**Kick-off: six-axis motion platform**

An integrator of docking-test laboratories needs a floor-standing platform that moves one half of a docking mechanism against the other. It fits each machine to one customer's site. We plan 10 a year.

**Motion**
- Payload: 150 kg at full speed, 250 kg at most.
- Travel from mid-height, one axis at a time: ±150 mm surge and sway, ±12° roll and pitch, ±15° yaw. Heave: 200 mm in all.
- Speed: 500 mm/s and 20°/s.
- Repeatability: 0.1 mm.
- If power fails, the payload must stay up.
- Life: 10,000 hours at an average of 100 mm/s.

**Site**
- Floor plate: 48 M8 threads on a 1,200 mm circle.
- Payload adapter: 36 M8 screws on a 970 mm circle.
- Probe and cameras reach through the machine, so the middle must be clear for 650 mm when it is settled.
- Settled, the payload face is at most 750 mm above the floor, so that technicians can load it without steps.
- The machine passes a 1.4 m door in one piece and weighs at most 200 kg, for the site's hoist.
- Supply: 220 V, 4.5 kW connected. Drives and controller stand in a separate cabinet, which is another project. Its power and signal cables must unplug at the machine.
- Clean indoor laboratory, IP40.
- A failed motor is exchanged on site without lifting off the payload side.

**Money and shop**
- Works cost: €30,000 without the cabinet.
- We are a machining job shop. There is no money for dies, moulds or patterns, and one fitter with a helper builds each machine.

**Design reasoning**

## What the payload asks of a leg

With 250 kg on top, about 290 kg move. In the settled pose six legs stand 38° from upright, so each carries 290 × 9.81 / (6 × cos 38°) = 600 N. Tilted and shifted poses load them unequally. My estimates, still to be tested, are:

| Case | Needed per leg | Available |
|---|---|---|
| 150 kg, any six strokes | 900 N | 1,020 N at 500 mm/s |
| 250 kg, within the brief's travel | 960 N | 1,270 N up to 400 mm/s |
| 250 kg, legs at opposite ends of stroke | 1,350 N | 2,730 N, peak only |
| Holding without power | 1,350 N | 1,570 N from the brake |

The third case exceeds the continuous rating, so the controller must keep 250 kg inside the brief's travel.

## Six like legs under the bolt circle

The joints stand 485 mm out along their lobes at both ends, within 5 mm of the 970 mm payload circle. Three pairs of feet alternate with three pairs of heads. Both frames are open rings.

| Choice | Alternative at the brief's limits | Why it loses |
|---|---|---|
| Six equal legs, 60 a year | Stacked slides and gimbals | Six different axes in batches of ten, against the cost aim |
| 200 mm stroke from 617 mm | 150 mm stroke | Surge: √(767² − 580²) − 377 = 125 mm |
| Motor folded beside the barrel | Motor in line | Adds 167 + 30 − 47 = 150 mm to the leg; payload face at 819 mm |
| 10 mm screw lead | 5 mm | 7,500 rpm at the motor, which allows 5,000 |
| 10 mm screw lead | 20 mm | 635 N rated, under 900 N |
| 600 W motors | 750 W | 6 × 750 W takes all 4.5 kW and leaves nothing for losses |
| Steel sole, aluminium ring on it | One steel plate, 30.7 mm | 124 kg for the base alone; about 230 kg in all |

## From motor to thrust

The motor gives 1.91 N m. Pulleys of 20 and 25 teeth and the 10 mm lead turn that into 1.91 × 1.25 × 2π / 0.010 × 0.85 = 1,270 N. The drive is limited to 4.1 N m, because 4.1 / 0.0159 m = 260 N is the belt's working pull. That gives 2,730 N, which sizes the pieces that carry the thrust.

The life target is 3,600 km, or 360 million screw turns. A 16 × 10 ball screw of 10.8 kN lasts (10.8 / 1.27)³ = 615 million at rated thrust. A matched back-to-back pair of 7301 B bearings takes the thrust and the belt's side pull.

The brake sits in the motor and holds 2 × 1.25 × 2π / 0.010 = 1,570 N.

## Guiding the rod inside the barrel

The rod is a 24.93 mm tube. At its thread relief (22.6 over 19.05 mm) the peak thrust gives 2,730 / 116 = 24 MPa. It runs in a bush in the front cap and on a band round the nut carrier, with 80 mm still between their middles at full stroke. Two pucks in keyways stop it turning.

Limit switches trip 3 mm beyond each end of stroke. Buffers follow 8 mm later below and 6 mm later above.

## Joints that lean without touching

Each leg end has a cross in two forks, on flanged 6001 bearings. At peak the short pivot's two bearings share 2,730 N, 1,365 N each. The long pivot is not square to a leaning leg, so one of its bearings also takes up to 2,730 × sin 37° = 1,640 N endways. A 6001 should take at most a quarter of its static rating of 2.36 kN that way, 590 N, so the long pivot needs bearings made for thrust before release. Ball-and-socket ends would be smaller, but these crosses can be shimmed to 0 to 0.05 mm end play, which repeatability needs.

The head fork's floor is 28.5 mm from the cross. An 18 mm arm touches its edge at 40° (20 tan 40° + 9 / cos 40° = 28.5). I estimate 37° at the ends of stroke and 39° with all buffers squeezed. One degree is too little on an estimate: the extreme poses must be worked out, and the floor's edges chamfered if they ask for more. As the pucks block rotation in the leg, a pair of 7001 A bearings in the head yoke lets it twist.

## Making ten sets a year

With no dies or patterns, everything is cut from stock. The barrel is a catalogue cylinder profile, eight lengths to a 3 m bar, so bore, keyways and switch slots come without machining. The belt box is tapped on both flanks for its cable clip, so one box serves left and right legs.

| Pieces | Material | Process and what it asks |
|---|---|---|
| Sole ring | S235 | Cut from plate, drilled |
| Base and top ring | 6061-T6 | Plasma blanks, routed and tapped; all outlines are arcs |
| Joint brackets, foot and head yokes | C45 | Milled; each pair of ears bored in line |
| Crosses, trunnions | 42CrMo4 | Turned; journals ground |
| Belt box, yoke plate, lid, bearing housing, front cap | 6061-T6 | Milled; round pocket corners |
| Nut carrier | 6061-T6 | Turned, then milled |
| Barrel | 6063-T6 | Sawn profile; ends faced, bored, tapped |
| Rod; rod end | C45; stainless 303 | Tube threaded, ground, chromed; turned |
| Ring nut, housing nut | C45 | Turned |
| Nut plate; plug bracket | S355; S235 | Laser-cut; the bracket bent once |
| Pucks, tip bush | Acetal | Milled; turned |
| Buffers | TPU | Turned |

Bought: motors with encoder and brake, ball screws, belts and pulleys, bearings, seals, bushes, switches, plugs and fasteners.

## Leads that swing with the legs

Three leads leave each leg: power, encoder and limit switches. Each hangs in a slack loop to its own plug in a bracket on the base ring. The bracket takes the floor cables' pull. The encoder lead is tightest: 214 mm free against an estimated 203 mm. Its reach must be worked out over all poses before release, and the lead lengthened if it falls short. The base has its own screwed earth conductor.

## Building and servicing

Each leg is finished on the bench: bearings into the housing, screw, carrier and rod, then barrel, cap, belt box and foot yoke. Brackets are dowelled to the rings. A stand cradles the legs while the trunnions go in through the brackets, so two people can build it.

For a motor change the platform is settled and the top ring propped, as the leg loses its brake 11 mm above its buffer. Then the lid under the motor comes off, the belt is worked off the motor's pulley and the motor leaves upward. A nut plate stays in the box to take its screws. A new belt is harder: the foot yoke must be unbolted too.

## Check against the brief

| Target | Verdict |
|---|---|
| 250 kg; 150 kg at full speed | To be tested; thrust covers the estimates |
| Surge, sway ±150 mm | Met: 167 mm in the worst direction |
| Heave 200 mm | Met: 236 mm |
| Tilt ±12° | Met: legs use about 627 to 807 mm of 617 to 817 |
| Yaw ±15° | Met: longest leg 783 mm |
| 500 mm/s, 20°/s | Leg speed met at 3,750 motor rpm; under load to be tested |
| Repeatability 0.1 mm | To be tested; joint play counts against it |
| Payload stays up | Missed if a belt breaks; with whole belts, holding met on estimate: 1,570 N against 1,350 N, but stopping from full speed near the lower end of stroke needs 16 mm or more, with 11 mm free |
| 10,000 hours | Screw 615 against 360 million turns, but its nut's preload must still be added to the load; the long pivots need thrust bearings; belt, pucks, bushes and other joints to be tested |
| Floor and payload holes | Met: 48 of 9 mm on 1,200 mm; 36 M8 threads on 970 mm |
| 650 mm clear | Met: 760 mm |
| 750 mm high | 639 mm as drawn; to be worked out again with the screws' brakes |
| 1.4 m door | Met: 1,240 mm |
| 200 kg | Estimated 175 kg as drawn; the screws' brakes come on top |
| 220 V, 4.5 kW | To be tested; 3.6 kW of motor output leaves 0.9 kW |
| Unplugs at the machine | Met: three plugs a leg |
| IP40 | To be tested; the lid's seam is 0.3 mm |
| Motor exchange | To be tested; the belt must pass the pulley's flange inside the box, or that flange must be made removable |
| €30,000 | Not costed; like legs, catalogue profile and cut stock serve it |

Trade-offs I accept:
- 250 kg has restricted travel.
- A belt change is slow.

Besides the long pivots' bearings, there are two weak spots that I don't accept. After a power cut at full speed close to the end of a stroke, the brake alone needs an estimated 16 mm, and at least 5 mm more for each 10 ms that it takes to close. Only 11 mm are free below, so the leg runs onto its buffer. What the buffer can absorb must be worked out before release; if it is too little, the leg needs more overrun or the drives need stored energy to stop on.

The other: the brake acts through the belt, so a broken belt lets that leg down onto its buffer, and the payload can crush whoever reaches in. Before release each ball screw needs a brake of its own that also acts when the belt breaks. It must hold at least 1,350 × 0.010 / 2π = 2.15 N m. Its place on the screw, its leads and what tells it of the break, since the encoder sits on the motor, are still to be worked out, and height, weight and cost must be worked out again with it. The model doesn't have these screw brakes yet.

design.py (build123d, millimetres) builds the pieces and their assembly, and ends with product, the parts list, where each made piece names the folder of its shop programs. Its other words: bodies: what moves as one, the first standing still; joins: how the copies of a body hold; joints: a tree, each at 0 in the pose drawn; loops: pins that close a linkage; couples: gears, screws, belts and cables; cables: drawn only; order: each copy with the way it comes from, and how far; show: about six seconds of the product at work; carries: the load of its use; yearly: how many are made in a year; spec: the ratings, loads, sizes and flows of such a product; drives: what moves each axis; tools: tool points with their payload; unit: two parts of one bought reducer or screw; tolerances: datums, sizes and fits that matter, by piece. Part 1 of 3:

FILE: design.py
"""Six-axis electric Stewart platform with open ring frames, all legs retracted."""

import math

from build123d import *


# ---- Layout: three pairs of feet, three pairs of heads turned 60 degrees from them
FOOT_LOBES = (90, 210, 330)
HEAD_LOBES = (30, 150, 270)
FOOT_OUT, FOOT_SIDE = 485, 65  # a cross's centre, along and across its lobe's centre line
HEAD_OUT, HEAD_SIDE = 485, 60
LEG_L = 617  # cross to cross, retracted
STROKE = 200
# Past a limit switch, a drive at its torque limit stops 250 kg from full speed in 8 mm going down and in 5 mm going up.
TRIP_PAST = 3  # from each end of the stroke to where its limit switch trips
OVERRUN_DOWN, OVERRUN_UP = 8, 6  # from there on to the buffer, which stops the magnet before it has left the switch

# ---- Threads and fits
PITCH = {3: 0.5, 4: 0.7, 5: 0.8, 6: 1, 8: 1.25}
CORE = {3: 2.5, 4: 3.3, 5: 4.2, 6: 5, 8: 6.8}
CLEAR = {3: 3.4, 4: 4.5, 5: 5.5, 8: 9}
CBORE_D, CBORE_DEEP = 9.5, 5.5  # for M5 cap screws
FINE = 1  # pitch of all fine threads but the ball nut's
LEAD_IN = 0.5
SPIGOT_PLAY = 0.04

# ---- Rings; a lobe is (radius of its apex, half the angle that it spans)
SOLE_OD, SOLE_ID, SOLE_T = 1240, 940, 12.7
ANCHOR_PCD, ANCHOR_N, ANCHOR_D = 1200, 48, 9
BASE_OD, BASE_ID, BASE_T = 1104, 930, 18
BASE_LOBE_OUT, BASE_LOBE_IN = (580, 24), (380, 20)
BASE_EDGE_R = 10
SOLE_SCREW_PCD, SOLE_SCREW_N, SOLE_SCREW_START = 1020, 12, 15
SOLE_SINK_D, SOLE_SCREW_HEAD_D = 24, 17.92
BASE_THREAD, BASE_DRILLED = 13, 15  # blind M8 from below
TOP_OD, TOP_ID, TOP_T = 1050, 890, 28
TOP_LOBE_OUT, TOP_LOBE_IN = (580, 28), (385, 20)
TOP_EDGE_R = 3
PAYLOAD_PCD, PAYLOAD_N, PAYLOAD_START = 970, 36, 5
LOBE_BLEND = 16

# ---- Universal joints
CROSS_H = 46  # ring face to the centre of the cross
PAD_L, PAD_T = 165, 10
PAD_SCREW_X, PAD_SCREW_Y = 145, 22
DOWEL_D, DOWEL_L, DOWEL_X = 6, 16, 44
DOWEL_PRESS_D, DOWEL_SLIP_D = 5.97, 6.03  # reamed in the bracket and in the ring
DOWEL_IN, DOWEL_DRILLED = 8, 11
DOWEL_SLOT_L, DOWEL_SLOT_W, DOWEL_SLOT_DEEP = 8, 6.05, 9  # a bracket's second dowel only clocks it, in a slot that points at the first
EAR_R = 20
BRACKET_W, BRACKET_GAP = 116, 96  # over and between the ears
YOKE_W, YOKE_GAP = 56, 36
ROOT_R = 7
BEARING_ID, BEARING_OD, BEARING_W = 12, 28, 8  # sizes 6001 and 7001
EAR_BORE = BEARING_OD - 0.02  # a press fit, N7
INNER_RING_D, OUTER_RING_D = 17.4, 23.4  # where the rings' faces end
BEARING_FLANGE_D, BEARING_FLANGE_T = 30.5, 1.5
EAR_SEAT, EAR_RECESS_D = 6, 31  # each bearing is pressed in from outside, until its flange lies in the ear's recess
JOURNAL_D = BEARING_ID - 0.01  # ground, g6
# Each pivot is measured over its bearings and shimmed alike at both ends, 0.9 to 1.1 in steps of 0.05, to between no end play and 0.05.
SHIM_OD, SHIM_ID, SHIM_T = 18, 12.06, 1  # DIN 988
CROSS_L, CROSS_W = [gap + 2 * (EAR_SEAT + BEARING_FLANGE_T - BEARING_W - SHIM_T) for gap in (BRACKET_GAP, YOKE_GAP)]
CROSS_BALL_R, CROSS_ARM_D, HUB_D, HUB_L = 18.5, 18, 16, 1
CROSS_PILOT, CROSS_THREAD, CROSS_DRILLED = 5.2, 17, 21
TRUNNION_HEAD, TRUNNION_JOURNAL, TRUNNION_L = 5, 13.5, 24
TRUNNION_RELIEF_D, TRUNNION_RELIEF_W = 6.2, 2.5
SOCKET_AF, SOCKET_DEEP, SOCKET_PILOT_D, SOCKET_PILOT_DEEP = 6.05, 4, 6.1, 5.5
FOOT_YOKE_H, FOOT_FORK = 88, 58  # from the cross to the flange's face and to the fork's root
YOKE_FLANGE_L, YOKE_FLANGE_T, YOKE_THREAD = 64, 16, 12
YOKE_PILOT_D, YOKE_PILOT_H = 20, 3
HEAD_YOKE_H, HEAD_YOKE_W, HEAD_YOKE_EDGE = 54, 52, 5
HEAD_FORK = 28.5  # from the cross to the fork's floor, which clears the cross's arms even when all six legs squeeze their buffers

# ---- Angular contact bearings and their seats
# Each pair is a matched set, fitted back to back. Its rings are ground so that it has its light preload once they are clamped solid.
THRUST_OD, THRUST_W = 37, 12  # size 7301 B, under the screw: its 40 degree contact lines meet the axis 33 apart, and so bear the belt's pull
THRUST_FACES = (17, 21.8, 27.2, 32)  # where the rings' faces end: the inner ring's narrow and wide one, the outer ring's wide and narrow one
SWIVEL_FACES = (15.5, INNER_RING_D, OUTER_RING_D, 25)  # size 7001, in the head yoke
HOUSING_NUT_D, HOUSING_NUT_T, HOUSING_NUT_BORE, HOUSING_NUT_PINS = 40, 7, 21, (3, 33)  # holes for a pin spanner: diameter, circle
RING_NUT_D, RING_NUT_T, RING_NUT_BORE, RING_NUT_PINS = 32, 7.5, 20, (2.5, 25.4)
RING_NUT_THREAD, RING_NUT_CORE_DEEP, RING_NUT_EDGE, PIN_HOLE_DEEP = 9, 10.5, 0.7, 4  # alike for both nuts
THRUST_SEAT_DEEP, SWIVEL_SEAT_DEEP = HOUSING_NUT_T + 2 * THRUST_W, RING_NUT_T + 2 * BEARING_W
THRUST_LIP_D, SWIVEL_LIP_D = 31, 23.5

# ---- Belt box
BOX_BACK, BOX_FRONT, BOX_W, BOX_H, BOX_R, BOX_EDGE = 35, 113, 74, 38, 2, 0.8
BOX_ROOF = 12
ROOM_BACK, ROOM_FRONT, ROOM_W, ROOM_R = 26, 104, 52, 7
LID_T = 9
LID_LIP, LID_PLAY, LID_SEAM = 1.5, 0.1, 0.3
YOKE_SCREW_X, YOKE_SCREW_Y = 52, 62
LID_THREAD, LID_DRILLED = 14, 17
MOTOR_SEAT_W = 50.1
SLACKEN, TIGHTEN = 2.5, 1  # the motor's travel in its slots
NUT_PLATE_W, NUT_PLATE_TAIL, NUT_PLATE_T, NUT_PLATE_HOLE = 50, 43, 4.76, 39  # takes the motor's four screws
NUT_PLATE_EAR_R, NUT_PLATE_BLEND, KEEPER_OFF = 5, 2, 36
PLATE_POCKET_BACK, PLATE_POCKET_DEEP, EAR_BAY_W = 28, 5, 12
M5_WASHER_D, M5_WASHER_BORE, M5_WASHER_T = 10, 5.3, 1  # ISO 7089

# ---- Servo motor, 60 mm frame
MOTOR_W, MOTOR_L, MOTOR_FLANGE_T, MOTOR_CAP_L = 60, 167, 7.5, 24
MOTOR_PILOT_D, MOTOR_PILOT_H, MOTOR_PCD = 50, 3, 70
MOTOR_SHAFT_D, MOTOR_SHAFT_L, MOTOR_SHAFT_IN = 14, 30, 20
MOTOR_SHOULDER_D, MOTOR_SHOULDER_L = 17, 5  # the pulley stops on it
MOTOR_FLUTE_R, MOTOR_CAP_CORNER, MOTOR_SEAMS = 6.5, 16, (22, 120)
POWER_OUTLET, SIGNAL_OUTLET = (66, 52), (136, 26)  # (from the flange, length)
OUTLET_W, OUTLET_H = 20, 10
MOTOR_RIB_SIDE, MOTOR_RIB_W, MOTOR_RIB_DEEP = 15, 1.5, 0.8  # two grooves down each face of the stator
COVER_SCREW_PCD, COVER_SCREW_D, COVER_SCREW_SUNK = 52, 5.5, 9  # four screws in the encoder cover's corners
OUTLET_SCREW_D, OUTLET_SCREW_IN = 4, 4
MOTOR_SCREW_SQ = MOTOR_PCD / math.sqrt(2)

# ---- Belt drive, HTD 5M
BELT_PITCH, BELT_W, BELT_TEETH, BELT_BACK, BELT_LAND = 5, 15, 53, 1.17, 0.57
BELT_TOOTH = ((0.58, 1.94), (1.07, 1.61), (1.44, 0.97), (1.8, 0))  # half a tooth: along the belt, depth
MOTOR_TEETH, SCREW_TEETH = 20, 25
PULLEY_FACE, PULLEY_FLANGE_D, PULLEY_FLANGE_T = 17, 36, 1.5  # only the motor's has flanges, so that the belt slides onto the screw's
PULLEY_HUB_D, PULLEY_HUB_L, HUB_SLIT = 32, 9.5, 1  # clamp hubs: the smaller grips with 13 N m against a peak of 5.1, and the keys only back them up
HUB_SCREW_D, HUB_SCREW_L, HUB_SCREW_OFF, HUB_SCREW_SEAT, HUB_SCREW_ROOM = 4, 12, 10.5, 4.5, 7.5
GROOVE_DEEP, GROOVE_TOP, GROOVE_BOTTOM, GROOVE_R = 2.16, 3.25, 3.05, 1.48
BELT_L = BELT_TEETH * BELT_PITCH
MOTOR_PITCH_R, SCREW_PITCH_R = [teeth * BELT_PITCH / (2 * math.pi) for teeth in (MOTOR_TEETH, SCREW_TEETH)]
BELT_RUNS = BELT_L - math.pi * (MOTOR_PITCH_R + SCREW_PITCH_R)
MOTOR_X = round(BELT_RUNS / 2 - (SCREW_PITCH_R - MOTOR_PITCH_R) ** 2 / BELT_RUNS, 2)
BELT_SLANT = math.degrees(math.asin((SCREW_PITCH_R - MOTOR_PITCH_R) / MOTOR_X))
MOTOR_KEY, SCREW_KEY = (5, 20, 3, 2.3), (3, 16, 1.8, 1.4)  # DIN 6885: width, length, depth in shaft and in hub

# ---- Cylinder
BARREL_W, BARREL_L, BARREL_R = 52, 355, 4
BARREL_BORE = 40  # bore and keyways are drawn to H11 by the profile's mill
PORT_SQ, PORT_THREAD = 38, 16  # M5 screw ports on the square of ISO 15552 size 40
HOUSING_REGISTER_D, CAP_REGISTER_D, REGISTER_DEEP = 44, 41, 4  # bored in the barrel's ends
KEYWAY_W, KEYWAY_OUT = 8.2, 24
SLOT_SIDE, SLOT_D, SLOT_MOUTH, SLOT_SUNK = 9.5, 4.2, 2.8, 2.8  # C-slots for 4 mm switches
SLOT_FACES = (0, 90, 270)
NIPPLE_AT = BARREL_L / 2
HOUSING_H = 30
HOUSING_SPIGOT_LOW, HOUSING_SPIGOT_HIGH = 4, 3
SEAL_OD, SEAL_W, SEAL_SEAT_DEEP = 26, 4, 4.5  # in the housing nut, clear of the inner ring below it
LOCK_NUT_AF, LOCK_NUT_T = 18, 6
CAP_T, CAP_EDGE = 8, 1
CAP_PILOT_H, CAP_NOSE_D = 3, 39
BUSH_ID, BUSH_OD, BUSH_L = 25, 28, 20
CAP_LIP_D, CAP_LIP_T, WIPER_OD, WIPER_W = 26, 2.5, 33, 4.5
VENT_AT, VENT_D, VENT_THREAD, VENT_DRILLED, BREATHER_L = (0, 21.9), 2.5, 5.4, 6.8, 4  # over a keyway
BUFFER_OD, BUFFER_ID, BUFFER_T = 37, 27, 14  # polyurethane of 95 Shore A, which the peak thrust squeezes by a sixth
LOWER_BUFFER_OD, LOWER_BUFFER_ID = 32, 19  # under the ball nut's whole face

# ---- Ball screw 16 x 10 with a round nut, sold with its ends machined to order
SCREW_D, SCREW_LEAD, SCREW_L = 16, 10, 320
SCREW_COLLAR_D, SCREW_COLLAR_L = 18, 7  # the thrust bearings' shoulder, ground for the shaft seal
SCREW_JOURNAL, SCREW_JOURNAL_THREAD, DRIVE_D, DRIVE_L = 32.5, 9.5, 10, 26.5
TIP_D, TIP_L, CLIP_GROOVE_D, CLIP_GROOVE_W = 10, 11, 9.6, 1.1
NUT_D, NUT_L, NOSE_D, NOSE_L, NOSE_PITCH = 32, 45, 26, 12, 1.5
HOOK_HOLE_D, HOOK_HOLE_DEEP, HOOK_HOLE_AT = 4, 2.5, 6  # for a hook spanner
TIP_BUSH_OD, TIP_BUSH_ID, TIP_BUSH_L = 18.8, 10.1, 7.9

# ---- Nut carrier
CARRIER_D, CARRIER_L, CARRIER_BORE = 39, 40, 19.5
SKIRT_L, SKIRT_BORE = 14, 32.4  # reaches down over the ball nut, and carries the guide band
CARRIER_AF, CARRIER_FLAT_L, CARRIER_FLAT_AT = 36, 14, 1  # spanner flats
NOSE_THREAD, NOSE_CORE_DEEP = 14.5, 17
ROD_SEAT_DEEP, ROD_SEAT_THREAD = 16, 14
BAND_OD, BAND_ID, BAND_W, BAND_AT, BAND_PLAY = 39.8, 36.8, 9.5, -12, 0.1
# Two long pucks run in the barrel's greased keyways, each on 110 mm2 of flank: 0.43 MPa at the rated thrust.
PUCK_L, PUCK_W, PUCK_H, PUCK_R = 35.9, 8.1, 8.2, 2.6
POCKET_L, POCKET_W, POCKET_R, POCKET_FLOOR = 36, 8.15, 2.5, 15.5
# With the leg 85 mm out the nipple feeds a hole to the screw, and a groove to the keyways that goes on through each puck.
GREASE_AT, GREASE_D, GREASE_GROOVE_D, PUCK_HOLE_D, PUCK_HOLE_AT = CARRIER_L / 2, 3, 36.8, 2, 3.3
LOCK_SCREW_D, LOCK_SCREW_L, LOCK_TIP_D, LOCK_TIP_L = 5, 5, 2.4, 1.2  # brass-tipped, one on the nut's nose and one on the rod's thread
LOCK_SCREW_AT = (6.5, 33.5)

# ---- Limit switches
# The magnet is poled along the barrel. It gives 5.5 mT at a switch that is abreast of it and under 2 mT to either side, where a switch needs 2.8.
MAGNET_D, MAGNET_L, MAGNET_OUT, MAGNET_HOLE_D, MAGNET_HOLE_DEEP = 4, 12, 16.5, 4.1, 13
SWITCH_D, SWITCH_L = 4.2, 22
SWITCH_REACH = 5.5  # a switch trips when the magnet's middle is so near to its own
COVER_L, COVER_T = 235, 1.6  # a strip that shuts the upper switch's lead in its slot
SWITCH_PLUG_D, SWITCH_PLUG_L, SWITCH_PLUG_THREAD_D, SWITCH_PLUG_THREAD_L = 9, 30, 8, 6
JUNCTION_T, JUNCTION_W, JUNCTION_H, JUNCTION_AT = 10, 34, 20, 8  # on the bearing housing, between barrel and motor
JUNCTION_TAIL_D, JUNCTION_TAIL_L = 7, 8
JUNCTION_SCREW_SIDE, JUNCTION_SCREW_AT, JUNCTION_THREAD, JUNCTION_DRILLED = 12, 5, 7.5, 9

# ---- Rod
ROD_D, ROD_BORE, ROD_L = 24.93, 19.05, 289  # 25 f7 once it is chromed
ROD_THREAD_D, ROD_PILOT_D, ROD_PILOT_L, ROD_NECK = 24, 22.6, 3, 16.5
RELIEF_W = 2
END_THREAD_D, END_THREAD_L, END_TAPPED, END_RELIEF_D = 20, 14, 16, 18.4
COLLAR_D, COLLAR_L, COLLAR_EDGE = 24.8, 10.5, 1  # the rod end's collar, over which bush and wiper pass
COLLAR_AF, COLLAR_RIM = 19, 2  # the only spanner flats of the rod, in solid metal
SWIVEL_L, SWIVEL_THREAD, SWIVEL_DRILLED = 15.5, 16, 20
WASHER_OD, WASHER_ID, WASHER_T = 17, 6.4, 3

# ---- Plugs on the base ring
# Once the platform is installed, a leg's three stand side by side in a bracket, each held by its flange and a nut
PLUG_PITCH, PLUG_H = 26, 20  # room round the floor cables' sockets, 22 and 15 across, and for the spanner on each nut
M17_PLUG, M12_PLUG = (10, 18, 23, 19, 17), (7, 12, 16, 12, 12)  # across the tail, the body, the flange, the nut's thread and the socket's thread
PLUG_BACK, PLUG_FRONT, PLUG_FLANGE_T, PLUG_THREAD_L, PLUG_FLAT, PLUG_PLAY = 28, 17, 2, 7, 0.8, 0.2
PLUG_NUT_AF, LIMIT_NUT_AF, PLUG_NUT_T = 22, 15, 2.5
PLUG_BRACKET_AT = (506, 20)  # radius, and degrees from the lobe's centre line
PLUG_BRACKET_W, PLUG_BRACKET_H, PLUG_BRACKET_FOOT, PLUG_BRACKET_T, PLUG_BRACKET_R = 80, 33, 20, 1.9, 4
PLUG_SCREW_BACK, BASE_M5_THREAD, BASE_M5_DRILLED = 12, 10, 13

# ---- Leads
POWER_CABLE_D, SIGNAL_CABLE_D = 7, 6
LIMIT_CABLE_D, SWITCH_CABLE_D = 4.5, 2.4  # from the junction to the base, and from each switch to the junction
CLIP_W, CLIP_T, CLIP_SCREW, CLIP_END = 10, 1.2, 11, 16  # holds the encoder's lead on the belt box's lower side
CLIP_AT, CLIP_THREAD, CLIP_DRILLED = (85.5, 25), 7, 8.5  # both sides are tapped, so that one box serves left and right legs

# ---- Earth point of the frame, between the two rear feet, for a 6 mm2 conductor of its own
EARTH_AT, EARTH_TURN, EARTH_WASHER_T, EARTH_CABLE_D = (0, 545), 90, 0.6, 5
LUG_D, LUG_HOLE_D, LUG_T, LUG_NECK, LUG_BARREL_D, LUG_BARREL_BORE, LUG_BARREL_L = 9.5, 5.3, 1.7, 10.25, 5.5, 3.8, 8

# ---- Heights along a leg, from its foot cross
Z_BOX = FOOT_YOKE_H + LID_T
Z_ROOF = Z_BOX + BOX_H
Z_BARREL = Z_ROOF + HOUSING_H
Z_CAP = Z_BARREL + BARREL_L
Z_BUFFER = Z_BARREL + HOUSING_SPIGOT_HIGH
Z_SCREW = Z_BUFFER - HOUSING_NUT_T
Z_THRUST = Z_BUFFER - THRUST_SEAT_DEEP
Z_PULLEY = Z_SCREW - SCREW_JOURNAL
Z_BELT = Z_PULLEY - PULLEY_HUB_L - PULLEY_FACE / 2
Z_NUT_PLATE = Z_ROOF - BOX_ROOF + PLATE_POCKET_DEEP - NUT_PLATE_T
Z_NUT = Z_BUFFER + BUFFER_T + OVERRUN_DOWN + TRIP_PAST
Z_CARRIER = Z_NUT + NUT_L
Z_ROD = Z_CARRIER + CARRIER_L - ROD_SEAT_DEEP
Z_ROD_END = Z_ROD + ROD_L
Z_UPPER_BUFFER = Z_CARRIER + CARRIER_L + STROKE + TRIP_PAST + OVERRUN_UP
Z_MAGNET = Z_CARRIER + CARRIER_L - MAGNET_HOLE_DEEP + MAGNET_L / 2
Z_SWITCHES = (Z_MAGNET - TRIP_PAST - SWITCH_REACH, Z_MAGNET + STROKE + TRIP_PAST + SWITCH_REACH)
Z_JUNCTION = Z_ROOF + JUNCTION_AT
Z_SWIVEL = LEG_L - HEAD_YOKE_H + RING_NUT_T
CAP_NOSE_L = Z_CAP - Z_UPPER_BUFFER - BUFFER_T
BUSH_TOP = CAP_T - WIPER_W - CAP_LIP_T

UP = (Align.CENTER, Align.CENTER, Align.MIN)
DOWN = (Align.CENTER, Align.CENTER, Align.MAX)


def polar(radius, angle):
    return radius * math.cos(math.radians(angle)), radius * math.sin(math.radians(angle))


def turned(x, y, angle):
    (ax, ay), (bx, by) = polar(x, angle), polar(y, angle + 90)
    return ax + bx, ay + by


def corners(length, width, x=0):
    return [(x + i * length / 2, j * width / 2) for i, j in ((-1, -1), (1, -1), (1, 1), (-1, 1))]


# ---- The six legs: (angle of the foot's lobe, side)
LEGS = [(lobe, side) for lobe in FOOT_LOBES for side in (-1, 1)]
FEET = [(*turned(FOOT_OUT, side * FOOT_SIDE, lobe), lobe) for lobe, side in LEGS]
HEADS = [(*turned(HEAD_OUT, -side * HEAD_SIDE, lobe + 60 * side), lobe + 60 * side) for lobe, side in LEGS]
Z_BASE = SOLE_T + BASE_T
Z_FOOT = Z_BASE + CROSS_H
Z_HEAD = Z_FOOT + math.sqrt(LEG_L**2 - math.dist(FEET[0][:2], HEADS[0][:2]) ** 2)
Z_TOP = Z_HEAD + CROSS_H

# ---- Hole patterns
PAD_SCREWS = corners(PAD_SCREW_X, PAD_SCREW_Y)
PAD_DOWELS = [(-DOWEL_X / 2, 0), (DOWEL_X / 2, 0)]
PORTS = corners(PORT_SQ, PORT_SQ)
YOKE_SCREWS = corners(YOKE_SCREW_X, YOKE_SCREW_Y)
LID_SCREWS = [(MOTOR_X, -YOKE_SCREW_Y / 2), (MOTOR_X, YOKE_SCREW_Y / 2)]
MOTOR_SCREWS = corners(MOTOR_SCREW_SQ, MOTOR_SCREW_SQ, MOTOR_X)
KEEPER = (MOTOR_X - KEEPER_OFF, 0)
ANCHORS = [polar(ANCHOR_PCD / 2, 360 * k / ANCHOR_N) for k in range(ANCHOR_N)]
SOLE_SCREWS = [polar(SOLE_SCREW_PCD / 2, SOLE_SCREW_START + 360 * k / SOLE_SCREW_N) for k in range(SOLE_SCREW_N)]
PAYLOAD_HOLES = [polar(PAYLOAD_PCD / 2, PAYLOAD_START + 360 * k / PAYLOAD_N) for k in range(PAYLOAD_N)]
JUNCTION_SCREWS = [(side * JUNCTION_SCREW_SIDE, JUNCTION_SCREW_AT) for side in (-1, 1)]
PLUG_SCREWS = [(side * PLUG_PITCH, -PLUG_SCREW_BACK) for side in (-1, 1)]


def under_pads(joints, pattern):
    """A bracket's hole pattern, repeated at each of the joints."""
    return [(x + dx, y + dy) for x, y, angle in joints for dx, dy in (turned(*hole, angle) for hole in pattern)]


def plug_bracket_plane(lobe, side):
    """On the base ring, with y along the plugs, away from the foot."""
    radius, angle = PLUG_BRACKET_AT[0], lobe + side * PLUG_BRACKET_AT[1]
    return Plane((*polar(radius, angle), Z_BASE), x_dir=(*polar(side, angle), 0), z_dir=(0, 0, 1))


def plug_planes(out):
    """One a leg, so far outward of its bracket's middle: z along the plug, from its flange, and x up."""
    return [Plane(bracket.from_local_coords((side * out, 0, PLUG_H)), x_dir=(0, 0, 1), z_dir=bracket.y_dir) for bracket, (_, side) in zip(PLUG_BRACKETS, LEGS)]


PLUG_BRACKETS = [plug_bracket_plane(lobe, side) for lobe, side in LEGS]
POWER_PLUGS, LIMIT_PLUGS, SIGNAL_PLUGS = plug_planes(PLUG_PITCH), plug_planes(0), plug_planes(-PLUG_PITCH)
BASE_M5_HOLES = [*[tuple(bracket.from_local_coords(hole))[:2] for bracket in PLUG_BRACKETS for hole in PLUG_SCREWS], EARTH_AT]


# ---- Features that several pieces share
def half_section(points):
    """The half section of a round piece, from (radius, z) corners."""
    with BuildSketch(Plane.XZ) as section:
        Polygon(*points, align=None)
    return section.sketch


def lobed(diameter, lobe, angles):
    """A disc with an arc in place of its rim at each of three angles."""
    apex, half = lobe
    with BuildSketch() as disc:
        with BuildLine():
            for angle in angles:
                ThreePointArc(polar(diameter / 2, angle - half), polar(apex, angle), polar(diameter / 2, angle + half))
                ThreePointArc(polar(diameter / 2, angle + half), polar(diameter / 2, angle + 60), polar(diameter / 2, angle + 120 - half))
        make_face()
        fillet(disc.vertices(), LOBE_BLEND)
    return disc.sketch


def sunk(diameter, depth):
    """A flat-bottomed hole, down from the current locations."""
    Cylinder(diameter / 2, depth, align=DOWN, mode=Mode.SUBTRACT)


def mouth(diameter):
    """The lead-in of a bore, down from the current locations."""
    Cone(diameter / 2, diameter / 2 + LEAD_IN, LEAD_IN, align=DOWN, mode=Mode.SUBTRACT)


def tapped(size, thread, drilled):
    sunk(size, thread)
    sunk(CORE[size], drilled)


def thrust_seat(nut_d, bearing_d, deep):
    """A nut's thread and the seat for a pair of angular contact bearings, down from the current location."""
    sunk(nut_d, RING_NUT_THREAD)
    sunk(nut_d - FINE, RING_NUT_CORE_DEEP)
    sunk(bearing_d, deep)
    mouth(nut_d)
    with Locations((0, 0, -RING_NUT_CORE_DEEP)):
        mouth(bearing_d)


def ear_seats(gap, *sides):
    """The recess for a bearing's flange and the lead-in of its seat, in the outer face of each of a fork's ears."""
    with Locations(*[side.offset(gap / 2 + EAR_SEAT) for side in sides]):
        Cylinder(EAR_RECESS_D / 2, BEARING_W, align=UP, mode=Mode.SUBTRACT)
        mouth(EAR_BORE)


def dowel_slots(joints):
    """A slot for the second dowel of each bracket."""
    with BuildSketch() as slots:
        for (x, y), (_, _, angle) in zip(under_pads(joints, PAD_DOWELS[1:]), joints):
            with Locations((x, y)):
                SlotOverall(DOWEL_SLOT_L, DOWEL_SLOT_W, rotation=angle)
    return slots.sketch


def spigot(diameter, height):
    """A pilot with its lead-in, up from the current location."""
    radius = (diameter - SPIGOT_PLAY) / 2
    Cylinder(radius, height - LEAD_IN, align=UP)
    with Locations((0, 0, height)):
        Cone(radius, radius - LEAD_IN, LEAD_IN, align=DOWN)


def underside(z=0):
    return Location((0, 0, z), (180, 0, 0))


def flipped(points):
    """A hole pattern as seen from the underside."""
    return [(x, -y) for x, y in points]


# ---- Rings
def make_sole_ring():
    with BuildPart() as ring:
        with BuildSketch():
            Circle(SOLE_OD / 2)
            Circle(SOLE_ID / 2, mode=Mode.SUBTRACT)
        extrude(amount=SOLE_T)
        with Locations(*ANCHORS):
            Hole(ANCHOR_D / 2)
        with Locations(underside()), Locations(*flipped(SOLE_SCREWS)):
            CounterSinkHole(CLEAR[8] / 2, SOLE_SINK_D / 2, counter_sink_angle=90)
    return ring.part


def make_base_ring():
    with BuildPart() as ring:
        extrude(lobed(BASE_OD, BASE_LOBE_OUT, FOOT_LOBES), amount=BASE_T)
        fillet(ring.edges().group_by(Axis.Z)[-1], BASE_EDGE_R)
        extrude(lobed(BASE_ID, BASE_LOBE_IN, FOOT_LOBES), amount=BASE_T, mode=Mode.SUBTRACT)
        with Locations((0, 0, BASE_T)):
            with Locations(*under_pads(FEET, PAD_SCREWS)):
                sunk(8, BASE_T)
            with Locations(*under_pads(FEET, PAD_DOWELS[:1])):
                sunk(DOWEL_SLIP_D, DOWEL_DRILLED)
            with Locations(*BASE_M5_HOLES):
                tapped(5, BASE_M5_THREAD, BASE_M5_DRILLED)
        with BuildSketch(Plane.XY.offset(BASE_T)):
            add(dowel_slots(FEET))
        extrude(amount=-DOWEL_SLOT_DEEP, mode=Mode.SUBTRACT)
        with Locations(underside()), Locations(*flipped(SOLE_SCREWS)):
            tapped(8, BASE_THREAD, BASE_DRILLED)
    return ring.part


def make_top_ring():
    with BuildPart() as ring:
        extrude(lobed(TOP_OD, TOP_LOBE_OUT, HEAD_LOBES), amount=TOP_T)
        extrude(lobed(TOP_ID, TOP_LOBE_IN, HEAD_LOBES), amount=TOP_T, mode=Mode.SUBTRACT)
        fillet(ring.edges().group_by(Axis.Z)[-1], TOP_EDGE_R)
        with Locations((0, 0, TOP_T)), Locations(*PAYLOAD_HOLES, *under_pads(HEADS, PAD_SCREWS)):
            sunk(8, TOP_T)
        with Locations(underside()), Locations(*flipped(under_pads(HEADS, PAD_DOWELS[:1]))):
            sunk(DOWEL_SLIP_D, DOWEL_DRILLED)
        extrude(dowel_slots(HEADS), amount=DOWEL_SLOT_DEEP, mode=Mode.SUBTRACT)
    return ring.part


def plug_holes():
    """The holes of a leg's three plugs, about their common height; the flat on top of each keeps its plug from turning."""
    with BuildSketch() as holes:
        for x, plug in ((-PLUG_PITCH, M17_PLUG), (0, M12_PLUG), (PLUG_PITCH, M17_PLUG)):
            across = plug[3] + PLUG_PLAY
            with Locations((x, 0)):
                Circle(across / 2)
            with Locations((x, across / 2 - PLUG_FLAT)):
                Rectangle(across, across, align=(Align.CENTER, Align.MIN), mode=Mode.SUBTRACT)
    return holes.sketch


def make_plug_bracket():
    """A bent angle that takes the pull of the floor cables and the torque of their sockets. Its foot lies under the plugs' bodies."""
    t, foot, top = PLUG_BRACKET_T, PLUG_BRACKET_FOOT, PLUG_BRACKET_H
    with BuildPart() as bracket:
        with BuildSketch(Plane.YZ) as side:
            Polygon((-foot, 0), (t, 0), (t, top), (0, top), (0, t), (-foot, t), align=None)
            fillet(side.vertices().sort_by_distance((t, 0))[0], 2 * t)
            fillet(side.vertices().sort_by_distance((0, t))[0], t)
        extrude(amount=PLUG_BRACKET_W / 2, both=True)
        fillet(bracket.edges().filter_by(Axis.Y).group_by(Axis.Z)[-1] + bracket.edges().filter_by(Axis.Z).group_by(Axis.Y)[0], PLUG_BRACKET_R)
        with Locations(*PLUG_SCREWS):
            Hole(CLEAR[5] / 2)
        with BuildSketch(Plane.XZ), Locations((0, PLUG_H)):
            add(plug_holes())
        extrude(amount=-t, mode=Mode.SUBTRACT)
    return bracket.part


# ---- Universal joints; each piece but the trunnion has its origin at the centre of the cross
def bracket_side():
    """The bracket's pad and two ears, seen along y."""
    ear_t = (BRACKET_W - BRACKET_GAP) / 2
    with BuildSketch(Plane.XZ) as side:
        with Locations((0, -CROSS_H)):
            Rectangle(PAD_L, PAD_T, align=(Align.CENTER, Align.MIN))
            with GridLocations(BRACKET_W - ear_t, 0, 2, 1):
                Rectangle(ear_t, CROSS_H + EAR_R, align=(Align.CENTER, Align.MIN))
        fillet([v for v in side.vertices().group_by(Axis.Y)[1] if abs(v.X) < PAD_L / 2 - 1], ROOT_R)
    return side.sketch


def make_joint_bracket():
    with BuildPart() as bracket:
        extrude(bracket_side(), amount=EAR_R, both=True)
        with BuildSketch(Plane.YZ):
            Circle(EAR_R)
            Rectangle(2 * EAR_R, CROSS_H, align=(Align.CENTER, Align.MAX))
            Circle(EAR_BORE / 2, mode=Mode.SUBTRACT)
        extrude(amount=PAD_L / 2, both=True, mode=Mode.INTERSECT)
        ear_seats(BRACKET_GAP, Plane.YZ, Plane.ZY)
        with Locations(underside(-CROSS_H)):
            with Locations(*PAD_SCREWS):
                sunk(CLEAR[8], PAD_T)
            with Locations(*PAD_DOWELS):
                sunk(DOWEL_PRESS_D, PAD_T)
                mouth(DOWEL_PRESS_D)
    return bracket.part


def cross_section():
    """The cross as it is turned about x: a ball between two arms."""
    arm, end = CROSS_ARM_D / 2, CROSS_L / 2
    neck = math.sqrt(CROSS_BALL_R**2 - arm**2)
    with BuildSketch() as section:
        with BuildLine():
            Polyline((neck, arm), (end - HUB_L, arm), (end, HUB_D / 2), (end, 0), (-end, 0), (-end, HUB_D / 2), (HUB_L - end, arm), (-neck, arm))
            ThreePointArc((-neck, arm), (0, CROSS_BALL_R), (neck, arm))
        make_face()
    return section.sketch


def make_cross():
    ends = [Plane.YZ.offset(CROSS_L / 2), Plane.ZY.offset(CROSS_L / 2)]
    flats = [Plane.ZX.offset(CROSS_W / 2), Plane.XZ.offset(CROSS_W / 2)]
    with BuildPart() as cross:
        revolve(cross_section(), axis=Axis.X)
        Box(2 * CROSS_L, CROSS_W, 2 * CROSS_L, mode=Mode.INTERSECT)
        with Locations(*ends):
            tapped(8, CROSS_THREAD, CROSS_DRILLED)
        with Locations(flats[0]):
            sunk(8, CROSS_W)
        with Locations(*ends, *flats):
            sunk(BEARING_ID, CROSS_PILOT)
            mouth(BEARING_ID)
    return cross.part


def make_trunnion():
    head, journal, relief = HUB_D / 2, JOURNAL_D / 2, TRUNNION_RELIEF_D / 2
    thread_top = -TRUNNION_JOURNAL - TRUNNION_RELIEF_W
    with BuildPart() as trunnion:
        revolve(half_section([
            (0, TRUNNION_HEAD), (head - LEAD_IN, TRUNNION_HEAD), (head, TRUNNION_HEAD - LEAD_IN), (head, 0), (journal, 0),
            (journal, LEAD_IN - TRUNNION_JOURNAL), (journal - LEAD_IN, -TRUNNION_JOURNAL), (relief, -TRUNNION_JOURNAL),
            (relief, thread_top), (4, thread_top), (4, 1 - TRUNNION_L), (3, -TRUNNION_L), (0, -TRUNNION_L)]), axis=Axis.Z)
        with Locations((0, 0, TRUNNION_HEAD)):
            sunk(SOCKET_PILOT_D, SOCKET_PILOT_DEEP)
        with BuildSketch(Plane.XY.offset(TRUNNION_HEAD)):
            RegularPolygon(SOCKET_AF / 2, 6, major_radius=False)
        extrude(amount=-SOCKET_DEEP, mode=Mode.SUBTRACT)
    return trunnion.part


def foot_yoke_side():
    """The foot yoke's ears and neck, seen along y, up to the flange."""
    under = FOOT_YOKE_H - YOKE_FLANGE_T
    with BuildSketch(Plane.XZ) as side:
        Circle(EAR_R)
        Rectangle(2 * EAR_R, under, align=(Align.CENTER, Align.MIN))
        with Locations((0, under)):
            Rectangle(YOKE_FLANGE_L - 2, YOKE_FLANGE_T / 2, align=(Align.CENTER, Align.MIN))
        fillet([v for v in side.vertices() if abs(v.Y - under) < 0.1 and abs(v.X) < EAR_R + 1], EAR_R / 2)
    return side.sketch


def yoke_flange_plan():
    with BuildSketch() as plan:
        RectangleRounded(YOKE_FLANGE_L, BOX_W, BOX_R)
    return plan.sketch


def make_foot_yoke():
    with BuildPart() as yoke:
        extrude(foot_yoke_side(), amount=YOKE_W / 2, both=True)
        with BuildSketch(Plane.XY.offset(FOOT_YOKE_H)):
            add(yoke_flange_plan())
        extrude(amount=-YOKE_FLANGE_T)
        with BuildSketch(Plane.YZ):
            RectangleRounded(YOKE_GAP, 2 * FOOT_FORK, ROOT_R)
        extrude(amount=YOKE_FLANGE_L, both=True, mode=Mode.SUBTRACT)
        with Locations(Plane.XZ):
            Hole(EAR_BORE / 2)
        ear_seats(YOKE_GAP, Plane.ZX, Plane.XZ)
        with Locations((0, 0, FOOT_YOKE_H)):
            spigot(YOKE_PILOT_D, YOKE_PILOT_H)
            with Locations(*YOKE_SCREWS):
                tapped(5, YOKE_THREAD, YOKE_FLANGE_T)
    return yoke.part


def head_yoke_side():
    """The head yoke's ears and bridge, seen along y."""
    with BuildSketch(Plane.XZ) as side:
        Circle(EAR_R)
        Rectangle(2 * EAR_R, HEAD_YOKE_H, align=(Align.CENTER, Align.MIN))
    return side.sketch


def make_head_yoke():
    with BuildPart() as yoke:
        extrude(head_yoke_side(), amount=HEAD_YOKE_W / 2, both=True)
        chamfer(yoke.edges().group_by(Axis.Z)[-1].filter_by(Axis.X), HEAD_YOKE_EDGE)
        Box(4 * EAR_R, YOKE_GAP, 2 * HEAD_FORK, mode=Mode.SUBTRACT)
        with Locations(Plane.XZ):
            Hole(EAR_BORE / 2)
        ear_seats(YOKE_GAP, Plane.ZX, Plane.XZ)
        with Locations((0, 0, HEAD_YOKE_H)):
            thrust_seat(RING_NUT_D, BEARING_OD, SWIVEL_SEAT_DEEP)
            sunk(SWIVEL_LIP_D, HEAD_YOKE_H)
    return yoke.part


# ---- Belt box; the screw's axis is at x = 0, the motor's at MOTOR_X
def box_plan():
    with BuildSketch() as plan:
        with Locations(((BOX_FRONT - BOX_BACK) / 2, 0)):
            RectangleRounded(BOX_FRONT + BOX_BACK, BOX_W, BOX_R)
    return plan.sketch


def room_plan(play=0):
    with BuildSketch() as plan:
        with Locations(((ROOM_FRONT - ROOM_BACK) / 2, 0)):
            RectangleRounded(ROOM_FRONT + ROOM_BACK - 2 * play, ROOM_W - 2 * play, ROOM_R)
    return plan.sketch


def plate_pocket_plan():
    with BuildSketch() as plan:
        with Locations(((ROOM_FRONT + PLATE_POCKET_BACK) / 2, 0)):
            RectangleRounded(ROOM_FRONT - PLATE_POCKET_BACK, ROOM_W, ROOM_R)
    return plan.sketch


def motor_slots(centres, width):
    """Slots in which the motor slides to tension the belt."""
    with BuildSketch() as slots:
        with Locations(*[(x + (TIGHTEN - SLACKEN) / 2, y) for x, y in centres]):
            SlotCenterToCenter(SLACKEN + TIGHTEN, width)
    return slots.sketch


CLIP_HOLES = {side: Plane((CLIP_AT[0], side * BOX_W / 2, CLIP_AT[1]), x_dir=(1, 0, 0), z_dir=(0, side, 0)) for side in (-1, 1)}


def make_belt_box():
    room_h = BOX_H - BOX_ROOF
    with BuildPart() as box:
        extrude(box_plan(), amount=BOX_H)
        chamfer(box.edges().group_by(Axis.Z)[-1], BOX_EDGE)
        extrude(room_plan(), amount=room_h, mode=Mode.SUBTRACT)
        extrude(plate_pocket_plan(), amount=room_h + PLATE_POCKET_DEEP, mode=Mode.SUBTRACT)
        extrude(motor_slots(MOTOR_SCREWS, EAR_BAY_W), amount=room_h + PLATE_POCKET_DEEP, mode=Mode.SUBTRACT)
        extrude(motor_slots([*MOTOR_SCREWS, KEEPER], CLEAR[5]), amount=BOX_H, mode=Mode.SUBTRACT)
        extrude(motor_slots([(MOTOR_X, 0)], MOTOR_SEAT_W), amount=BOX_H, mode=Mode.SUBTRACT)
        with Locations((0, 0, BOX_H)):
            sunk(BARREL_BORE, BOX_H)
            mouth(BARREL_BORE)
            with Locations(*YOKE_SCREWS):
                CounterBoreHole(CLEAR[5] / 2, CBORE_D / 2, CBORE_DEEP)
        with Locations(underside(room_h)), Locations(*PORTS):
            CounterBoreHole(CLEAR[5] / 2, CBORE_D / 2, CBORE_DEEP)
        with Locations(underside()), Locations(*LID_SCREWS):
            tapped(5, LID_THREAD, LID_DRILLED)
        with Locations(*CLIP_HOLES.values()):
            tapped(4, CLIP_THREAD, CLIP_DRILLED)
    return box.part


NUT_PLATE_EARS = corners(MOTOR_SCREW_SQ, MOTOR_SCREW_SQ)
NUT_PLATE_THREADS = [*NUT_PLATE_EARS, (-KEEPER_OFF, 0)]


def nut_plate_plan():
    with BuildSketch() as plan:
        with Locations((-NUT_PLATE_TAIL, 0)):
            RectangleRounded(NUT_PLATE_TAIL + NUT_PLATE_W / 2, NUT_PLATE_W, ROOM_R, align=(Align.MIN, Align.CENTER))
        with Locations(*NUT_PLATE_EARS):
            Circle(NUT_PLATE_EAR_R)
        fillet([v for v in plan.vertices() if min(abs(math.dist((v.X, v.Y), ear) - NUT_PLATE_EAR_R) for ear in NUT_PLATE_EARS) < 0.01], NUT_PLATE_BLEND)
    return plan.sketch


def make_nut_plate():
    """Slides under the roof with the motor, and spreads the pull of its screws. The keeper screw holds it there when the motor is off."""
    with BuildPart() as plate:
        extrude(nut_plate_plan(), amount=NUT_PLATE_T)
        Hole(NUT_PLATE_HOLE / 2)
        with Locations((0, 0, NUT_PLATE_T)), Locations(*NUT_PLATE_THREADS):
            sunk(5, NUT_PLATE_T)
    return plate.part


YOKE_PLATE_SPAN, LID_SPAN = (-BOX_BACK, BOX_BACK), (BOX_BACK + LID_SEAM, BOX_FRONT)


def share(plan, span):
    """The part of a plan that lies between two values of x."""
    with BuildSketch() as part:
        add(plan)
        with Locations((sum(span) / 2, 0)):
            Rectangle(span[1] - span[0], 2 * BOX_W, mode=Mode.INTERSECT)
    return part.sketch


def make_yoke_plate():
    """Closes the box under the screw, and carries the leg's thrust to the foot yoke. With the top ring propped, its four screws free it for a new belt."""
    with BuildPart() as plate:
        extrude(share(box_plan(), YOKE_PLATE_SPAN), amount=LID_T)
        extrude(share(room_plan(LID_PLAY), YOKE_PLATE_SPAN), amount=LID_T + LID_LIP)
        with Locations(underside()):
            sunk(YOKE_PILOT_D, YOKE_PILOT_H + LEAD_IN)
            mouth(YOKE_PILOT_D)
            with Locations(*YOKE_SCREWS):
                Hole(CLEAR[5] / 2)
    return plate.part


def make_box_lid():
    """Closes the box under the motor. It comes off with the leg in place, to tension the belt or change the motor."""
    with BuildPart() as lid:
        extrude(share(box_plan(), LID_SPAN), amount=LID_T)
        extrude(share(room_plan(LID_PLAY), LID_SPAN), amount=LID_T + LID_LIP)
        with Locations(underside()), Locations(*LID_SCREWS):
            CounterBoreHole(CLEAR[5] / 2, CBORE_D / 2, CBORE_DEEP)
    return lid.part


# ---- Cylinder
def barrel_plan():
    with BuildSketch() as plan:
        RectangleRounded(BARREL_W, BARREL_W, BARREL_R)
    return plan.sketch


def barrel_section():
    """A drawn electric-cylinder profile, as it is sold by the metre: bore, two keyways, six switch slots and four screw ports."""
    with BuildSketch() as section:
        add(barrel_plan())
        Circle(BARREL_BORE / 2, mode=Mode.SUBTRACT)
        RectangleRounded(KEYWAY_W, 2 * KEYWAY_OUT, 0.4, mode=Mode.SUBTRACT)
        with Locations(*PORTS):
            Circle(CORE[5] / 2, mode=Mode.SUBTRACT)
        with Locations(*[Rot(0, 0, face) * Pos(BARREL_W / 2 - SLOT_SUNK, side * SLOT_SIDE) for face in SLOT_FACES for side in (-1, 1)]):
            Circle(SLOT_D / 2, mode=Mode.SUBTRACT)
            Rectangle(2 * SLOT_SUNK, SLOT_MOUTH, align=(Align.MIN, Align.CENTER), mode=Mode.SUBTRACT)
    return section.sketch


def make_barrel():
    with BuildPart() as barrel:
        extrude(barrel_section(), amount=BARREL_L)
        for end, register in ((underside(), HOUSING_REGISTER_D), (Pos(0, 0, BARREL_L), CAP_REGISTER_D)):
            with Locations(end):
                sunk(register, REGISTER_DEEP)
                mouth(register)
                with Locations(*PORTS):
                    sunk(5, PORT_THREAD)
        with Locations(Plane.YZ.offset(BARREL_W / 2)), Locations((0, NIPPLE_AT)):
            sunk(6, BARREL_W / 2)
    return barrel.part


def make_bearing_housing():
    with BuildPart() as housing:
        extrude(barrel_plan(), amount=HOUSING_H)
        with Locations(*PORTS):
            Hole(CLEAR[5] / 2)
        with Locations((0, 0, HOUSING_H)):
            spigot(HOUSING_REGISTER_D, HOUSING_SPIGOT_HIGH)
        with Locations(underside()):
            spigot(BARREL_BORE, HOUSING_SPIGOT_LOW)
        with Locations((0, 0, HOUSING_H + HOUSING_SPIGOT_HIGH)):
            thrust_seat(HOUSING_NUT_D, THRUST_OD, THRUST_SEAT_DEEP)
            Hole(THRUST_LIP_D / 2)
        with Locations(Plane.YZ.offset(BARREL_W / 2)), Locations((0, JUNCTION_AT)), Locations(*JUNCTION_SCREWS):
            tapped(3, JUNCTION_THREAD, JUNCTION_DRILLED)
    return housing.part


def make_front_cap():
    with BuildPart() as cap:
        extrude(barrel_plan(), amount=CAP_T)
        chamfer(cap.edges().group_by(Axis.Z)[-1], CAP_EDGE)
        with Locations(underside()):
            Cylinder((CAP_REGISTER_D - SPIGOT_PLAY) / 2, CAP_PILOT_H, align=UP)
            spigot(CAP_NOSE_D, CAP_NOSE_L)
        with Locations(underside(-CAP_NOSE_L)):
            sunk(BUSH_OD, CAP_NOSE_L + BUSH_TOP)
            mouth(BUSH_OD)
        with Locations((0, 0, CAP_T)):
            CounterBoreHole(CAP_LIP_D / 2, WIPER_OD / 2, WIPER_W)
            mouth(WIPER_OD)
            with Locations(*PORTS):
                CounterBoreHole(CLEAR[5] / 2, CBORE_D / 2, CBORE_DEEP)
            with Locations(VENT_AT):
                tapped(5, VENT_THREAD, VENT_DRILLED)
                sunk(VENT_D, CAP_T)
    return cap.part


def sleeve(outside, bore, length, edge=0):
    """A plain ring on z = 0, with its outer edges chamfered by edge."""
    with BuildPart() as ring:
        Cylinder(outside / 2, length, align=UP)
        if edge:
            chamfer(ring.edges().filter_by(GeomType.CIRCLE), edge)
        Hole(bore / 2)
    return ring.part


def threaded_ring(across, thick, bore, pins):
    """A ring that is threaded outside, with two holes for a pin spanner in its upper face."""
    with BuildPart() as ring:
        add(sleeve(across, bore, thick, RING_NUT_EDGE))
        with Locations((0, 0, thick)), PolarLocations(pins[1] / 2, 2):
            sunk(pins[0], PIN_HOLE_DEEP)
    return ring.part


def make_ring_nut():
    return threaded_ring(RING_NUT_D, RING_NUT_T, RING_NUT_BORE, RING_NUT_PINS)


def make_housing_nut():
    """Clamps the thrust bearings' outer rings, and holds the seal that keeps the screw's grease from them and from the belt."""
    with BuildPart() as nut:
        add(threaded_ring(HOUSING_NUT_D, HOUSING_NUT_T, HOUSING_NUT_BORE, HOUSING_NUT_PINS))
        with Locations(underside()):
            sunk(SEAL_OD, SEAL_SEAT_DEEP)
            mouth(SEAL_OD)
    return nut.part


def make_buffer():
    return sleeve(BUFFER_OD, BUFFER_ID, BUFFER_T, LEAD_IN)


def make_lower_buffer():
    return sleeve(LOWER_BUFFER_OD, LOWER_BUFFER_ID, BUFFER_T, LEAD_IN)


def make_tip_bush():
    return sleeve(TIP_BUSH_OD, TIP_BUSH_ID, TIP_BUSH_L, LEAD_IN)


def rounded(length, width, radius, x=0):
    with BuildSketch() as plan, Locations((x, 0)):
        RectangleRounded(length, width, radius)
    return plan.sketch


def make_guide_puck():
    """A long key of PTFE-filled acetal"""
    with BuildPart() as puck:
        extrude(rounded(PUCK_L, PUCK_W, PUCK_R), amount=PUCK_H)
        chamfer(puck.edges().group_by(Axis.Z)[-1], LEAD_IN)
        with Locations(Plane.XZ), Locations((0, PUCK_HOLE_AT)):
            Hole(PUCK_HOLE_D / 2)
    return puck.part


PUCK_SEATS = [Plane((0, side * POCKET_FLOOR, GREASE_AT), x_dir=(0, 0, 1), z_dir=(0, side, 0)).location for side in (1, -1)]

LOCK_SEATS = [Pos(0, 0, z) * Plane.ZY.offset(size / 2).location for z, size in zip(LOCK_SCREW_AT, (NOSE_D, ROD_THREAD_D))]
CARRIER_GROOVES = [(BAND_ID, BAND_AT - BAND_PLAY, BAND_W + 2 * BAND_PLAY), (GREASE_GROOVE_D, GREASE_AT - GREASE_D / 2, GREASE_D)]  # across, from, wide


def spanner_flats(across, length):
    """Two flats that face along y, up from the current location."""
    with GridLocations(0, 2 * across, 1, 2):
        Box(2 * across, across, length, align=UP, mode=Mode.SUBTRACT)


def make_nut_carrier():
    """Its shoulder for the ball nut is at z = 0."""
    with BuildPart() as carrier:
        with Locations((0, 0, -SKIRT_L)):
            Cylinder(CARRIER_D / 2, SKIRT_L + CARRIER_L, align=UP)
        chamfer(carrier.edges().filter_by(GeomType.CIRCLE), LEAD_IN)
        for across, start, wide in CARRIER_GROOVES:
            with BuildSketch(Plane.XY.offset(start)):
                Circle(CARRIER_D)
                Circle(across / 2, mode=Mode.SUBTRACT)
            extrude(amount=wide, mode=Mode.SUBTRACT)
        Hole(CARRIER_BORE / 2)
        with Locations(underside(-SKIRT_L)):
            sunk(SKIRT_BORE, SKIRT_L)
            mouth(SKIRT_BORE)
        with Locations(underside()):
            sunk(NOSE_D, NOSE_THREAD)
            sunk(NOSE_D - NOSE_PITCH, NOSE_CORE_DEEP)
        with Locations((0, 0, CARRIER_L)):
            sunk(ROD_THREAD_D, ROD_SEAT_THREAD)
            sunk(ROD_THREAD_D - FINE, ROD_SEAT_DEEP)
        for seat in PUCK_SEATS:
            with BuildSketch(Plane(seat)):
                RectangleRounded(POCKET_L, POCKET_W, POCKET_R)
            extrude(amount=PUCK_H, mode=Mode.SUBTRACT)
        with Locations((MAGNET_OUT, 0, CARRIER_L)):
            sunk(MAGNET_HOLE_D, MAGNET_HOLE_DEEP)
        with Locations(Plane.YZ.offset(CARRIER_D / 2)), Locations((0, GREASE_AT)):
            sunk(GREASE_D, CARRIER_D / 2)
        with Locations(Pos(0, 0, CARRIER_FLAT_AT) * Rot(0, 0, 90)):
            spanner_flats(CARRIER_AF, CARRIER_FLAT_L)
        with Locations(*LOCK_SEATS), Locations((0, 0, -1)):
            Cylinder(LOCK_SCREW_D / 2, CARRIER_D / 2, align=UP, mode=Mode.SUBTRACT)
    return carrier.part


def make_rod():
    bore, pilot, thread, skin = ROD_BORE / 2, ROD_PILOT_D / 2, ROD_THREAD_D / 2, ROD_D / 2
    with BuildPart() as rod:
        revolve(half_section([
            (bore, 0), (pilot, 0), (pilot, ROD_PILOT_L), (thread, ROD_PILOT_L + thread - pilot), (thread, ROD_NECK - RELIEF_W),
            (pilot, ROD_NECK - RELIEF_W), (pilot, ROD_NECK), (skin, ROD_NECK), (skin, ROD_L - LEAD_IN), (skin - LEAD_IN, ROD_L), (bore, ROD_L)]), axis=Axis.Z)
        with Locations((0, 0, ROD_L)):
            sunk(END_THREAD_D, END_TAPPED)
    return rod.part


END_SHOULDER = Z_SWIVEL - Z_ROD_END
END_TOP = END_SHOULDER + SWIVEL_L


def make_rod_end():
    thread, relief, collar, neck, journal = END_THREAD_D / 2, END_RELIEF_D / 2, COLLAR_D / 2, HUB_D / 2, JOURNAL_D / 2
    with BuildPart() as end:
        revolve(half_section([
            (0, -END_THREAD_L), (thread - FINE, -END_THREAD_L), (thread, FINE - END_THREAD_L), (thread, -RELIEF_W), (relief, -RELIEF_W),
            (relief, 0), (collar, 0), (collar, COLLAR_L - COLLAR_EDGE), (collar - COLLAR_EDGE, COLLAR_L), (neck, COLLAR_L), (neck, END_SHOULDER),
            (journal, END_SHOULDER), (journal, END_TOP - LEAD_IN), (journal - LEAD_IN, END_TOP), (0, END_TOP)]), axis=Axis.Z)
        with Locations((0, 0, COLLAR_RIM)):
            spanner_flats(COLLAR_AF, COLLAR_L)
        with Locations((0, 0, END_TOP)):
            tapped(6, SWIVEL_THREAD, SWIVEL_DRILLED)
    return end.part


# ---- Bought parts
def key_seat(shaft_d, key, z):
    """Where a key lies on a shaft's +x side, with its middle at z."""
    return Plane((shaft_d / 2 - key[2], 0, z), x_dir=(0, 0, 1), z_dir=(1, 0, 0))


MOTOR_KEY_SEAT = key_seat(MOTOR_SHAFT_D, MOTOR_KEY, 3 + MOTOR_KEY[1] / 2 - MOTOR_SHAFT_L)
SCREW_KEY_SEAT = key_seat(DRIVE_D, SCREW_KEY, -1 - SCREW_KEY[1] / 2 - SCREW_JOURNAL)


def make_key(key):
    with BuildPart() as part:
        with BuildSketch():
            SlotOverall(key[1], key[0])
        extrude(amount=key[0])
    return part.part


def small_screw_head(diameter):
    """The head of one of the motor's own screws, up from the current locations."""
    Cylinder(diameter / 2, diameter / 3, align=UP)
    with Locations((0, 0, diameter / 3)):
        sunk(diameter / 2, diameter / 4)


def make_motor_case():
    screws, body_l = corners(MOTOR_SCREW_SQ, MOTOR_SCREW_SQ), MOTOR_L - MOTOR_CAP_L
    with BuildPart() as motor:
        with BuildSketch():
            RectangleRounded(MOTOR_W, MOTOR_W, 3)
        extrude(amount=body_l)
        with BuildSketch(Plane.XY.offset(MOTOR_FLANGE_T)):  # flutes that clear the flange screws
            with PolarLocations(MOTOR_PCD / 2, 4, start_angle=45):
                SlotCenterPoint((MOTOR_FLUTE_R, 0), (0, 0), 2 * MOTOR_FLUTE_R)
        extrude(amount=MOTOR_L, mode=Mode.SUBTRACT)
        with BuildSketch(Plane.XY.offset(body_l)) as cap:  # encoder cover
            Rectangle(MOTOR_W - 2, MOTOR_W - 2)
            chamfer(cap.vertices(), MOTOR_CAP_CORNER)
        extrude(amount=MOTOR_CAP_L)
        chamfer(motor.edges().group_by(Axis.Z)[-1], 2)
        for seam in MOTOR_SEAMS:  # flange, stator and brake housing
            with BuildSketch(Plane.XY.offset(seam)):
                Rectangle(2 * MOTOR_W, 2 * MOTOR_W)
                Rectangle(MOTOR_W - 1, MOTOR_W - 1, mode=Mode.SUBTRACT)
            extrude(amount=0.8, mode=Mode.SUBTRACT)
        with BuildSketch(Plane.XY.offset(MOTOR_SEAMS[0])):
            with PolarLocations(MOTOR_W / 2, 4), GridLocations(0, 2 * MOTOR_RIB_SIDE, 1, 2):
                Rectangle(2 * MOTOR_RIB_DEEP, MOTOR_RIB_W)
        extrude(amount=MOTOR_SEAMS[1] - MOTOR_SEAMS[0], mode=Mode.SUBTRACT)
        with Locations((0, 0, MOTOR_L)), PolarLocations(COVER_SCREW_PCD / 2, 4, start_angle=45):
            sunk(COVER_SCREW_D + 1.5, COVER_SCREW_SUNK)
            with Locations((0, 0, -COVER_SCREW_SUNK)):
                small_screw_head(COVER_SCREW_D)
        for start, length in (POWER_OUTLET, SIGNAL_OUTLET):
            lid = Pos(0, 0, start + length / 2) * Plane.YZ.offset(MOTOR_W / 2 + OUTLET_H).location
            with BuildSketch(lid):
                RectangleRounded(OUTLET_W, length, 3)
            extrude(amount=-OUTLET_H - 2)
            with Locations(lid), GridLocations(OUTLET_W - 2 * OUTLET_SCREW_IN, length - 2 * OUTLET_SCREW_IN, 2, 2):
                small_screw_head(OUTLET_SCREW_D)
        Cylinder(MOTOR_PILOT_D / 2, MOTOR_PILOT_H, align=DOWN)
        with Locations(*screws):
            Hole(CLEAR[5] / 2)
        with Locations((0, 0, MOTOR_SHAFT_IN)):
            sunk(MOTOR_SHOULDER_D + 0.1, MOTOR_L)
    return motor.part


def make_motor_shaft():
    with BuildPart() as shaft:
        with Locations((0, 0, -MOTOR_SHAFT_L)):
            Cylinder(MOTOR_SHAFT_D / 2, MOTOR_SHAFT_L, align=UP)
        with Locations((0, 0, -MOTOR_SHOULDER_L)):
            Cylinder(MOTOR_SHOULDER_D / 2, MOTOR_SHOULDER_L + MOTOR_SHAFT_IN - 0.1, align=UP)
        chamfer(shaft.edges().group_by(Axis.Z)[0], LEAD_IN)
        with BuildSketch(MOTOR_KEY_SEAT):
            SlotOverall(MOTOR_KEY[1], MOTOR_KEY[0])
        extrude(amount=MOTOR_KEY[0], mode=Mode.SUBTRACT)
    return shaft.part


def make_ball_screw():
    with BuildPart() as screw:
        Cylinder(SCREW_COLLAR_D / 2, SCREW_COLLAR_L, align=UP)
        chamfer(screw.edges().group_by(Axis.Z)[0], 0.2)
        Cylinder(SCREW_D / 2, SCREW_L, align=UP)
        Cylinder(BEARING_ID / 2, SCREW_JOURNAL, align=DOWN)
        Cylinder(DRIVE_D / 2, SCREW_JOURNAL + DRIVE_L, align=DOWN)
        Cylinder(TIP_D / 2, SCREW_L + TIP_L, align=UP)
        ends = screw.edges().filter_by(GeomType.CIRCLE).sort_by(Axis.Z)
        chamfer([ends[0], ends[-1]], LEAD_IN)
        with BuildSketch(Plane.XY.offset(SCREW_L + TIP_BUSH_L + 0.1)):
            Circle(TIP_D)
            Circle(CLIP_GROOVE_D / 2, mode=Mode.SUBTRACT)
        extrude(amount=CLIP_GROOVE_W, mode=Mode.SUBTRACT)
        with BuildSketch(SCREW_KEY_SEAT):
            SlotOverall(SCREW_KEY[1], SCREW_KEY[0])
        extrude(amount=SCREW_KEY[0], mode=Mode.SUBTRACT)
    return screw.part


def make_ball_nut():
    with BuildPart() as nut:
        Cylinder(NUT_D / 2, NUT_L, align=UP)
        Cylinder(NOSE_D / 2, NUT_L + NOSE_L, align=UP)
        chamfer(nut.edges().group_by(Axis.Z)[-1], 1)
        Hole(SCREW_D / 2 + 0.05)
        with Locations((0, 0, HOOK_HOLE_AT)), Locations(Plane.ZX.offset(NUT_D / 2), Plane.XZ.offset(NUT_D / 2)):
            sunk(HOOK_HOLE_D, HOOK_HOLE_DEEP)
    return nut.part


HUB_SCREW = Pos(-HUB_SCREW_OFF, 0, (PULLEY_HUB_L - HUB_SLIT) / 2) * Plane.ZX.offset(HUB_SCREW_SEAT).location
